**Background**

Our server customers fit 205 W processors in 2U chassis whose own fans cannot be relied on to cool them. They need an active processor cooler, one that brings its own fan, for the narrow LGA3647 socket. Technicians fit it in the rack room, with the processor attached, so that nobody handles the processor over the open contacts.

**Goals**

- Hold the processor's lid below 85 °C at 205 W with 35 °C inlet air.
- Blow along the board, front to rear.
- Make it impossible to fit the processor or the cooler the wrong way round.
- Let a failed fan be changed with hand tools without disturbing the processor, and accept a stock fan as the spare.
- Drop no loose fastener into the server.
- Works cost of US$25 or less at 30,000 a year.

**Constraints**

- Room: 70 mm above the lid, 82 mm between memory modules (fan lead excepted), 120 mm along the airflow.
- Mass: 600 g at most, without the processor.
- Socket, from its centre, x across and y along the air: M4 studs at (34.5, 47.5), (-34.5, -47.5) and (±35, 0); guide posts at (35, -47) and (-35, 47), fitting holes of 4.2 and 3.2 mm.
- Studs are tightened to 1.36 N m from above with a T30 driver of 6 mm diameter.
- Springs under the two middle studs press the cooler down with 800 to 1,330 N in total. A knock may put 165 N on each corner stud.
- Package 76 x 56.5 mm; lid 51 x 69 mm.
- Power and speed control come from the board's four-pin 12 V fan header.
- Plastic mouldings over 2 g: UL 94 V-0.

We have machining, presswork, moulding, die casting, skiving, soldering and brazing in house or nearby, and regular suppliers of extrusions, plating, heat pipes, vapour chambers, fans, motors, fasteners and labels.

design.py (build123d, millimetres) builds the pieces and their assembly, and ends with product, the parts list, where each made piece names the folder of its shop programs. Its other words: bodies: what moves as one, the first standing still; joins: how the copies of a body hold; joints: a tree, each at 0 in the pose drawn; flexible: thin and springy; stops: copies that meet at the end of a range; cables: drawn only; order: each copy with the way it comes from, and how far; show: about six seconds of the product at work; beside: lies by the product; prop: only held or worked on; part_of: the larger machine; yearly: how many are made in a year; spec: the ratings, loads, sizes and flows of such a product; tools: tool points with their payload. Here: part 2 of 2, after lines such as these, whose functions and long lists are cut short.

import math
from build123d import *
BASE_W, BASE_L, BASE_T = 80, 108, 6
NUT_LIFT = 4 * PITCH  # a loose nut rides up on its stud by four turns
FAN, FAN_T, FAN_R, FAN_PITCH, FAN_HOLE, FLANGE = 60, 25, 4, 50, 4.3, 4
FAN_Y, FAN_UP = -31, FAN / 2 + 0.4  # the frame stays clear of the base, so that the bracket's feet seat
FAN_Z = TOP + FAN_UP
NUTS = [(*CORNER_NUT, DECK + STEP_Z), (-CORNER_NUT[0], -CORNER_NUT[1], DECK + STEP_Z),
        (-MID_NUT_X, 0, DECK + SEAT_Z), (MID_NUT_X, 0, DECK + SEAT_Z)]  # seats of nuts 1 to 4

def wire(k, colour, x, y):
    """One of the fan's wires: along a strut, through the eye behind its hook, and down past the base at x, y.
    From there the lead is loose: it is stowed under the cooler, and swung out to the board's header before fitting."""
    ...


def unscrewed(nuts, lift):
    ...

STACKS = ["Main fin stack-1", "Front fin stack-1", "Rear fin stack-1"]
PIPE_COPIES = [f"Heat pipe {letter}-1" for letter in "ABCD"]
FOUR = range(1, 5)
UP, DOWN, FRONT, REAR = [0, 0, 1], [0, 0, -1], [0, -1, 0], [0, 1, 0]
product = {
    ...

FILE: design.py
    "joins": [
        *[[copy, "Base-1", "solder"] for copy in STACKS + PIPE_COPIES + ["Contact plate-1"]],
        *[[pipe, copy, "solder"] for pipe in PIPE_COPIES for copy in ("Contact plate-1", "Main fin stack-1")],
        *[[pipe, STACKS[1 + k // 2], "solder"] for k, pipe in enumerate(PIPE_COPIES)],
        *[[f"Collar-{n}", f"Captive nut-{n}", "snap"] for n in FOUR],
        ["Top label-1", "Main fin stack-1", "glue"], ["Hub label-1", "Impeller-1", "glue"], ["Hub label-2", "Fan frame-1", "glue"],  # self-adhesive
        ["Fan motor stator-1", "Fan frame-1", "glue"], ["Impeller-1", "Fan motor rotor-1", "glue"],  # epoxy, for 120 C
        ["Shaft ring-1", "Fan motor rotor-1", "snap"],
        *[[f"Bracket screw-{n}", "Base-1", "glue"] for n in (1, 2)],  # thread lock
        ["Thermal grease-1", "Contact plate-1", "glue"], ["Thermal grease-1", "Processor-1", "rests"],  # grease only clings to both
        ["Carrier-1", "Base-1", "snap"], ["Processor-1", "Carrier-1", "snap"],
    ],

    "joints": [
        {"name": "fan", "type": "hinge", "on": "frame", "moves": "rotor", "at": [0, FAN_Y, FAN_Z], "axis": FRONT},
        *[{"name": f"nut {n}", "type": "turn-slide", "on": "frame", "moves": f"nut {n}", "at": at, "axis": UP, "range": [0, NUT_LIFT]}
          for n, at in zip(FOUR, NUTS)],  # on the board's stud a nut screws by its pitch, and thread friction keeps it set
    ],
    "stops": [{"joint": f"nut {n}.slide", "at": at, "between": pair} for n in FOUR
              for at, pair in ((0, [f"Captive nut-{n}", f"Washer-{n}"]), (NUT_LIFT, [f"Collar-{n}", "Base-1"]))],
    "cables": [wire(0, "black", 37.4, -24.1), wire(1, "yellow", 39.2, -24), wire(2, "#12a79a", 41, -22.6), wire(3, "#3f6fb5", 42.5, -20)],
    "beside": ["Fan plug-1"],  # on its lead; in use it sits on the board's fan header
    "order": [
        {"put": ["Base-1"]},
        *[{"put": [copy], "from": UP, "travel": 10} for copy in STACKS],
        {"put": PIPE_COPIES, "from": [1, 0, 0], "travel": 85},
        {"put": ["Contact plate-1"], "from": DOWN, "travel": 10},  # then one reflow solders all these, and the plate is skimmed
        {"put": [f"Washer-{n}" for n in FOUR], "from": UP, "travel": 65},
        {"put": [f"Captive nut-{n}" for n in FOUR], "from": UP, "travel": 70},
        {"put": [f"Collar-{n}" for n in FOUR], "from": DOWN, "travel": 10},
        {"put": ["Top label-1"], "from": UP, "travel": 10},
        {"group": "fan", "steps": [
            {"put": ["Fan frame-1"]},
            {"put": ["Fan motor stator-1"], "from": FRONT, "travel": 30},  # its wires are laid in the channel and hooked into the eye
            {"group": "rotor", "steps": [
                {"put": ["Impeller-1"]},
                {"put": ["Fan motor rotor-1"], "from": REAR, "travel": 30},  # then balanced to G6.3, with putty in the hub's pockets and on the cup's rim
                {"put": ["Hub label-1"], "from": FRONT, "travel": 10}]},
            {"put": ["@rotor"], "from": FRONT, "travel": 30},  # the shaft slips through the bearings
            {"put": ["Shaft ring-1"], "from": REAR, "travel": 10},
            {"put": ["Hub label-2"], "from": REAR, "travel": 10},
            {"put": ["Fan bracket-1"], "from": REAR, "travel": 10},
            {"put": [f"Fan screw-{n}" for n in FOUR], "from": REAR, "travel": 20}]},
        {"put": ["@fan"], "from": UP, "travel": 65},  # the bracket's tabs drop into the slot in the fins
        {"put": ["Bracket screw-1", "Bracket screw-2"], "from": UP, "travel": 65},  # driven through the feet's threads, which keep them from then on
        {"put": ["Fan plug-1"], "from": [-1, 0, 0], "travel": 20},  # pushed onto its contacts once the lead is through the frame
        {"put": ["Thermal grease-1"], "from": DOWN, "travel": 10},
        {"group": "package", "steps": [{"put": ["Carrier-1"]}, {"put": ["Processor-1"], "from": DOWN, "travel": 10}]},
        {"put": ["@package"], "from": DOWN, "travel": 15},  # by the installer, with the server's own processor
    ],
    "show": [{"move": unscrewed(FOUR, NUT_LIFT), "seconds": 0.8}, *[{"move": unscrewed([n], 0), "seconds": 0.6} for n in FOUR],
             {"move": {"fan": 2880}, "seconds": 3.5, "steady": True}],
    "spec": {
        "size": [BASE_W, BASE_L / 2 - FAN_Y + FAN_T, FAN_Z + FAN / 2],  # with the carrier and the fan's overhang, without the loose lead
        "grams": 470, "volts": 12, "watts": 6,
        "mates": [["Fan frame-1", "fan 60"], ["Fan bracket-1", "fan 60 seat"], ["Captive nut-1", "M4"]],
        "swap": {"pull": UP, "grip": "Main fin stack-1", "tools": True, "undo": [f"Captive nut-{n}" for n in FOUR]},
        "loads": [{"on": f"Captive nut-{n}", "newtons": newtons, "way": DOWN}
                  for n, newtons in zip(FOUR, (165, 165, 665, 665))],  # a knock on 1 and 2; the socket's springs, 1330 N, on 3 and 4
        "air": {"in": FRONT, "watts": 205, "rise": 16, "inlet": 35},
    },
}
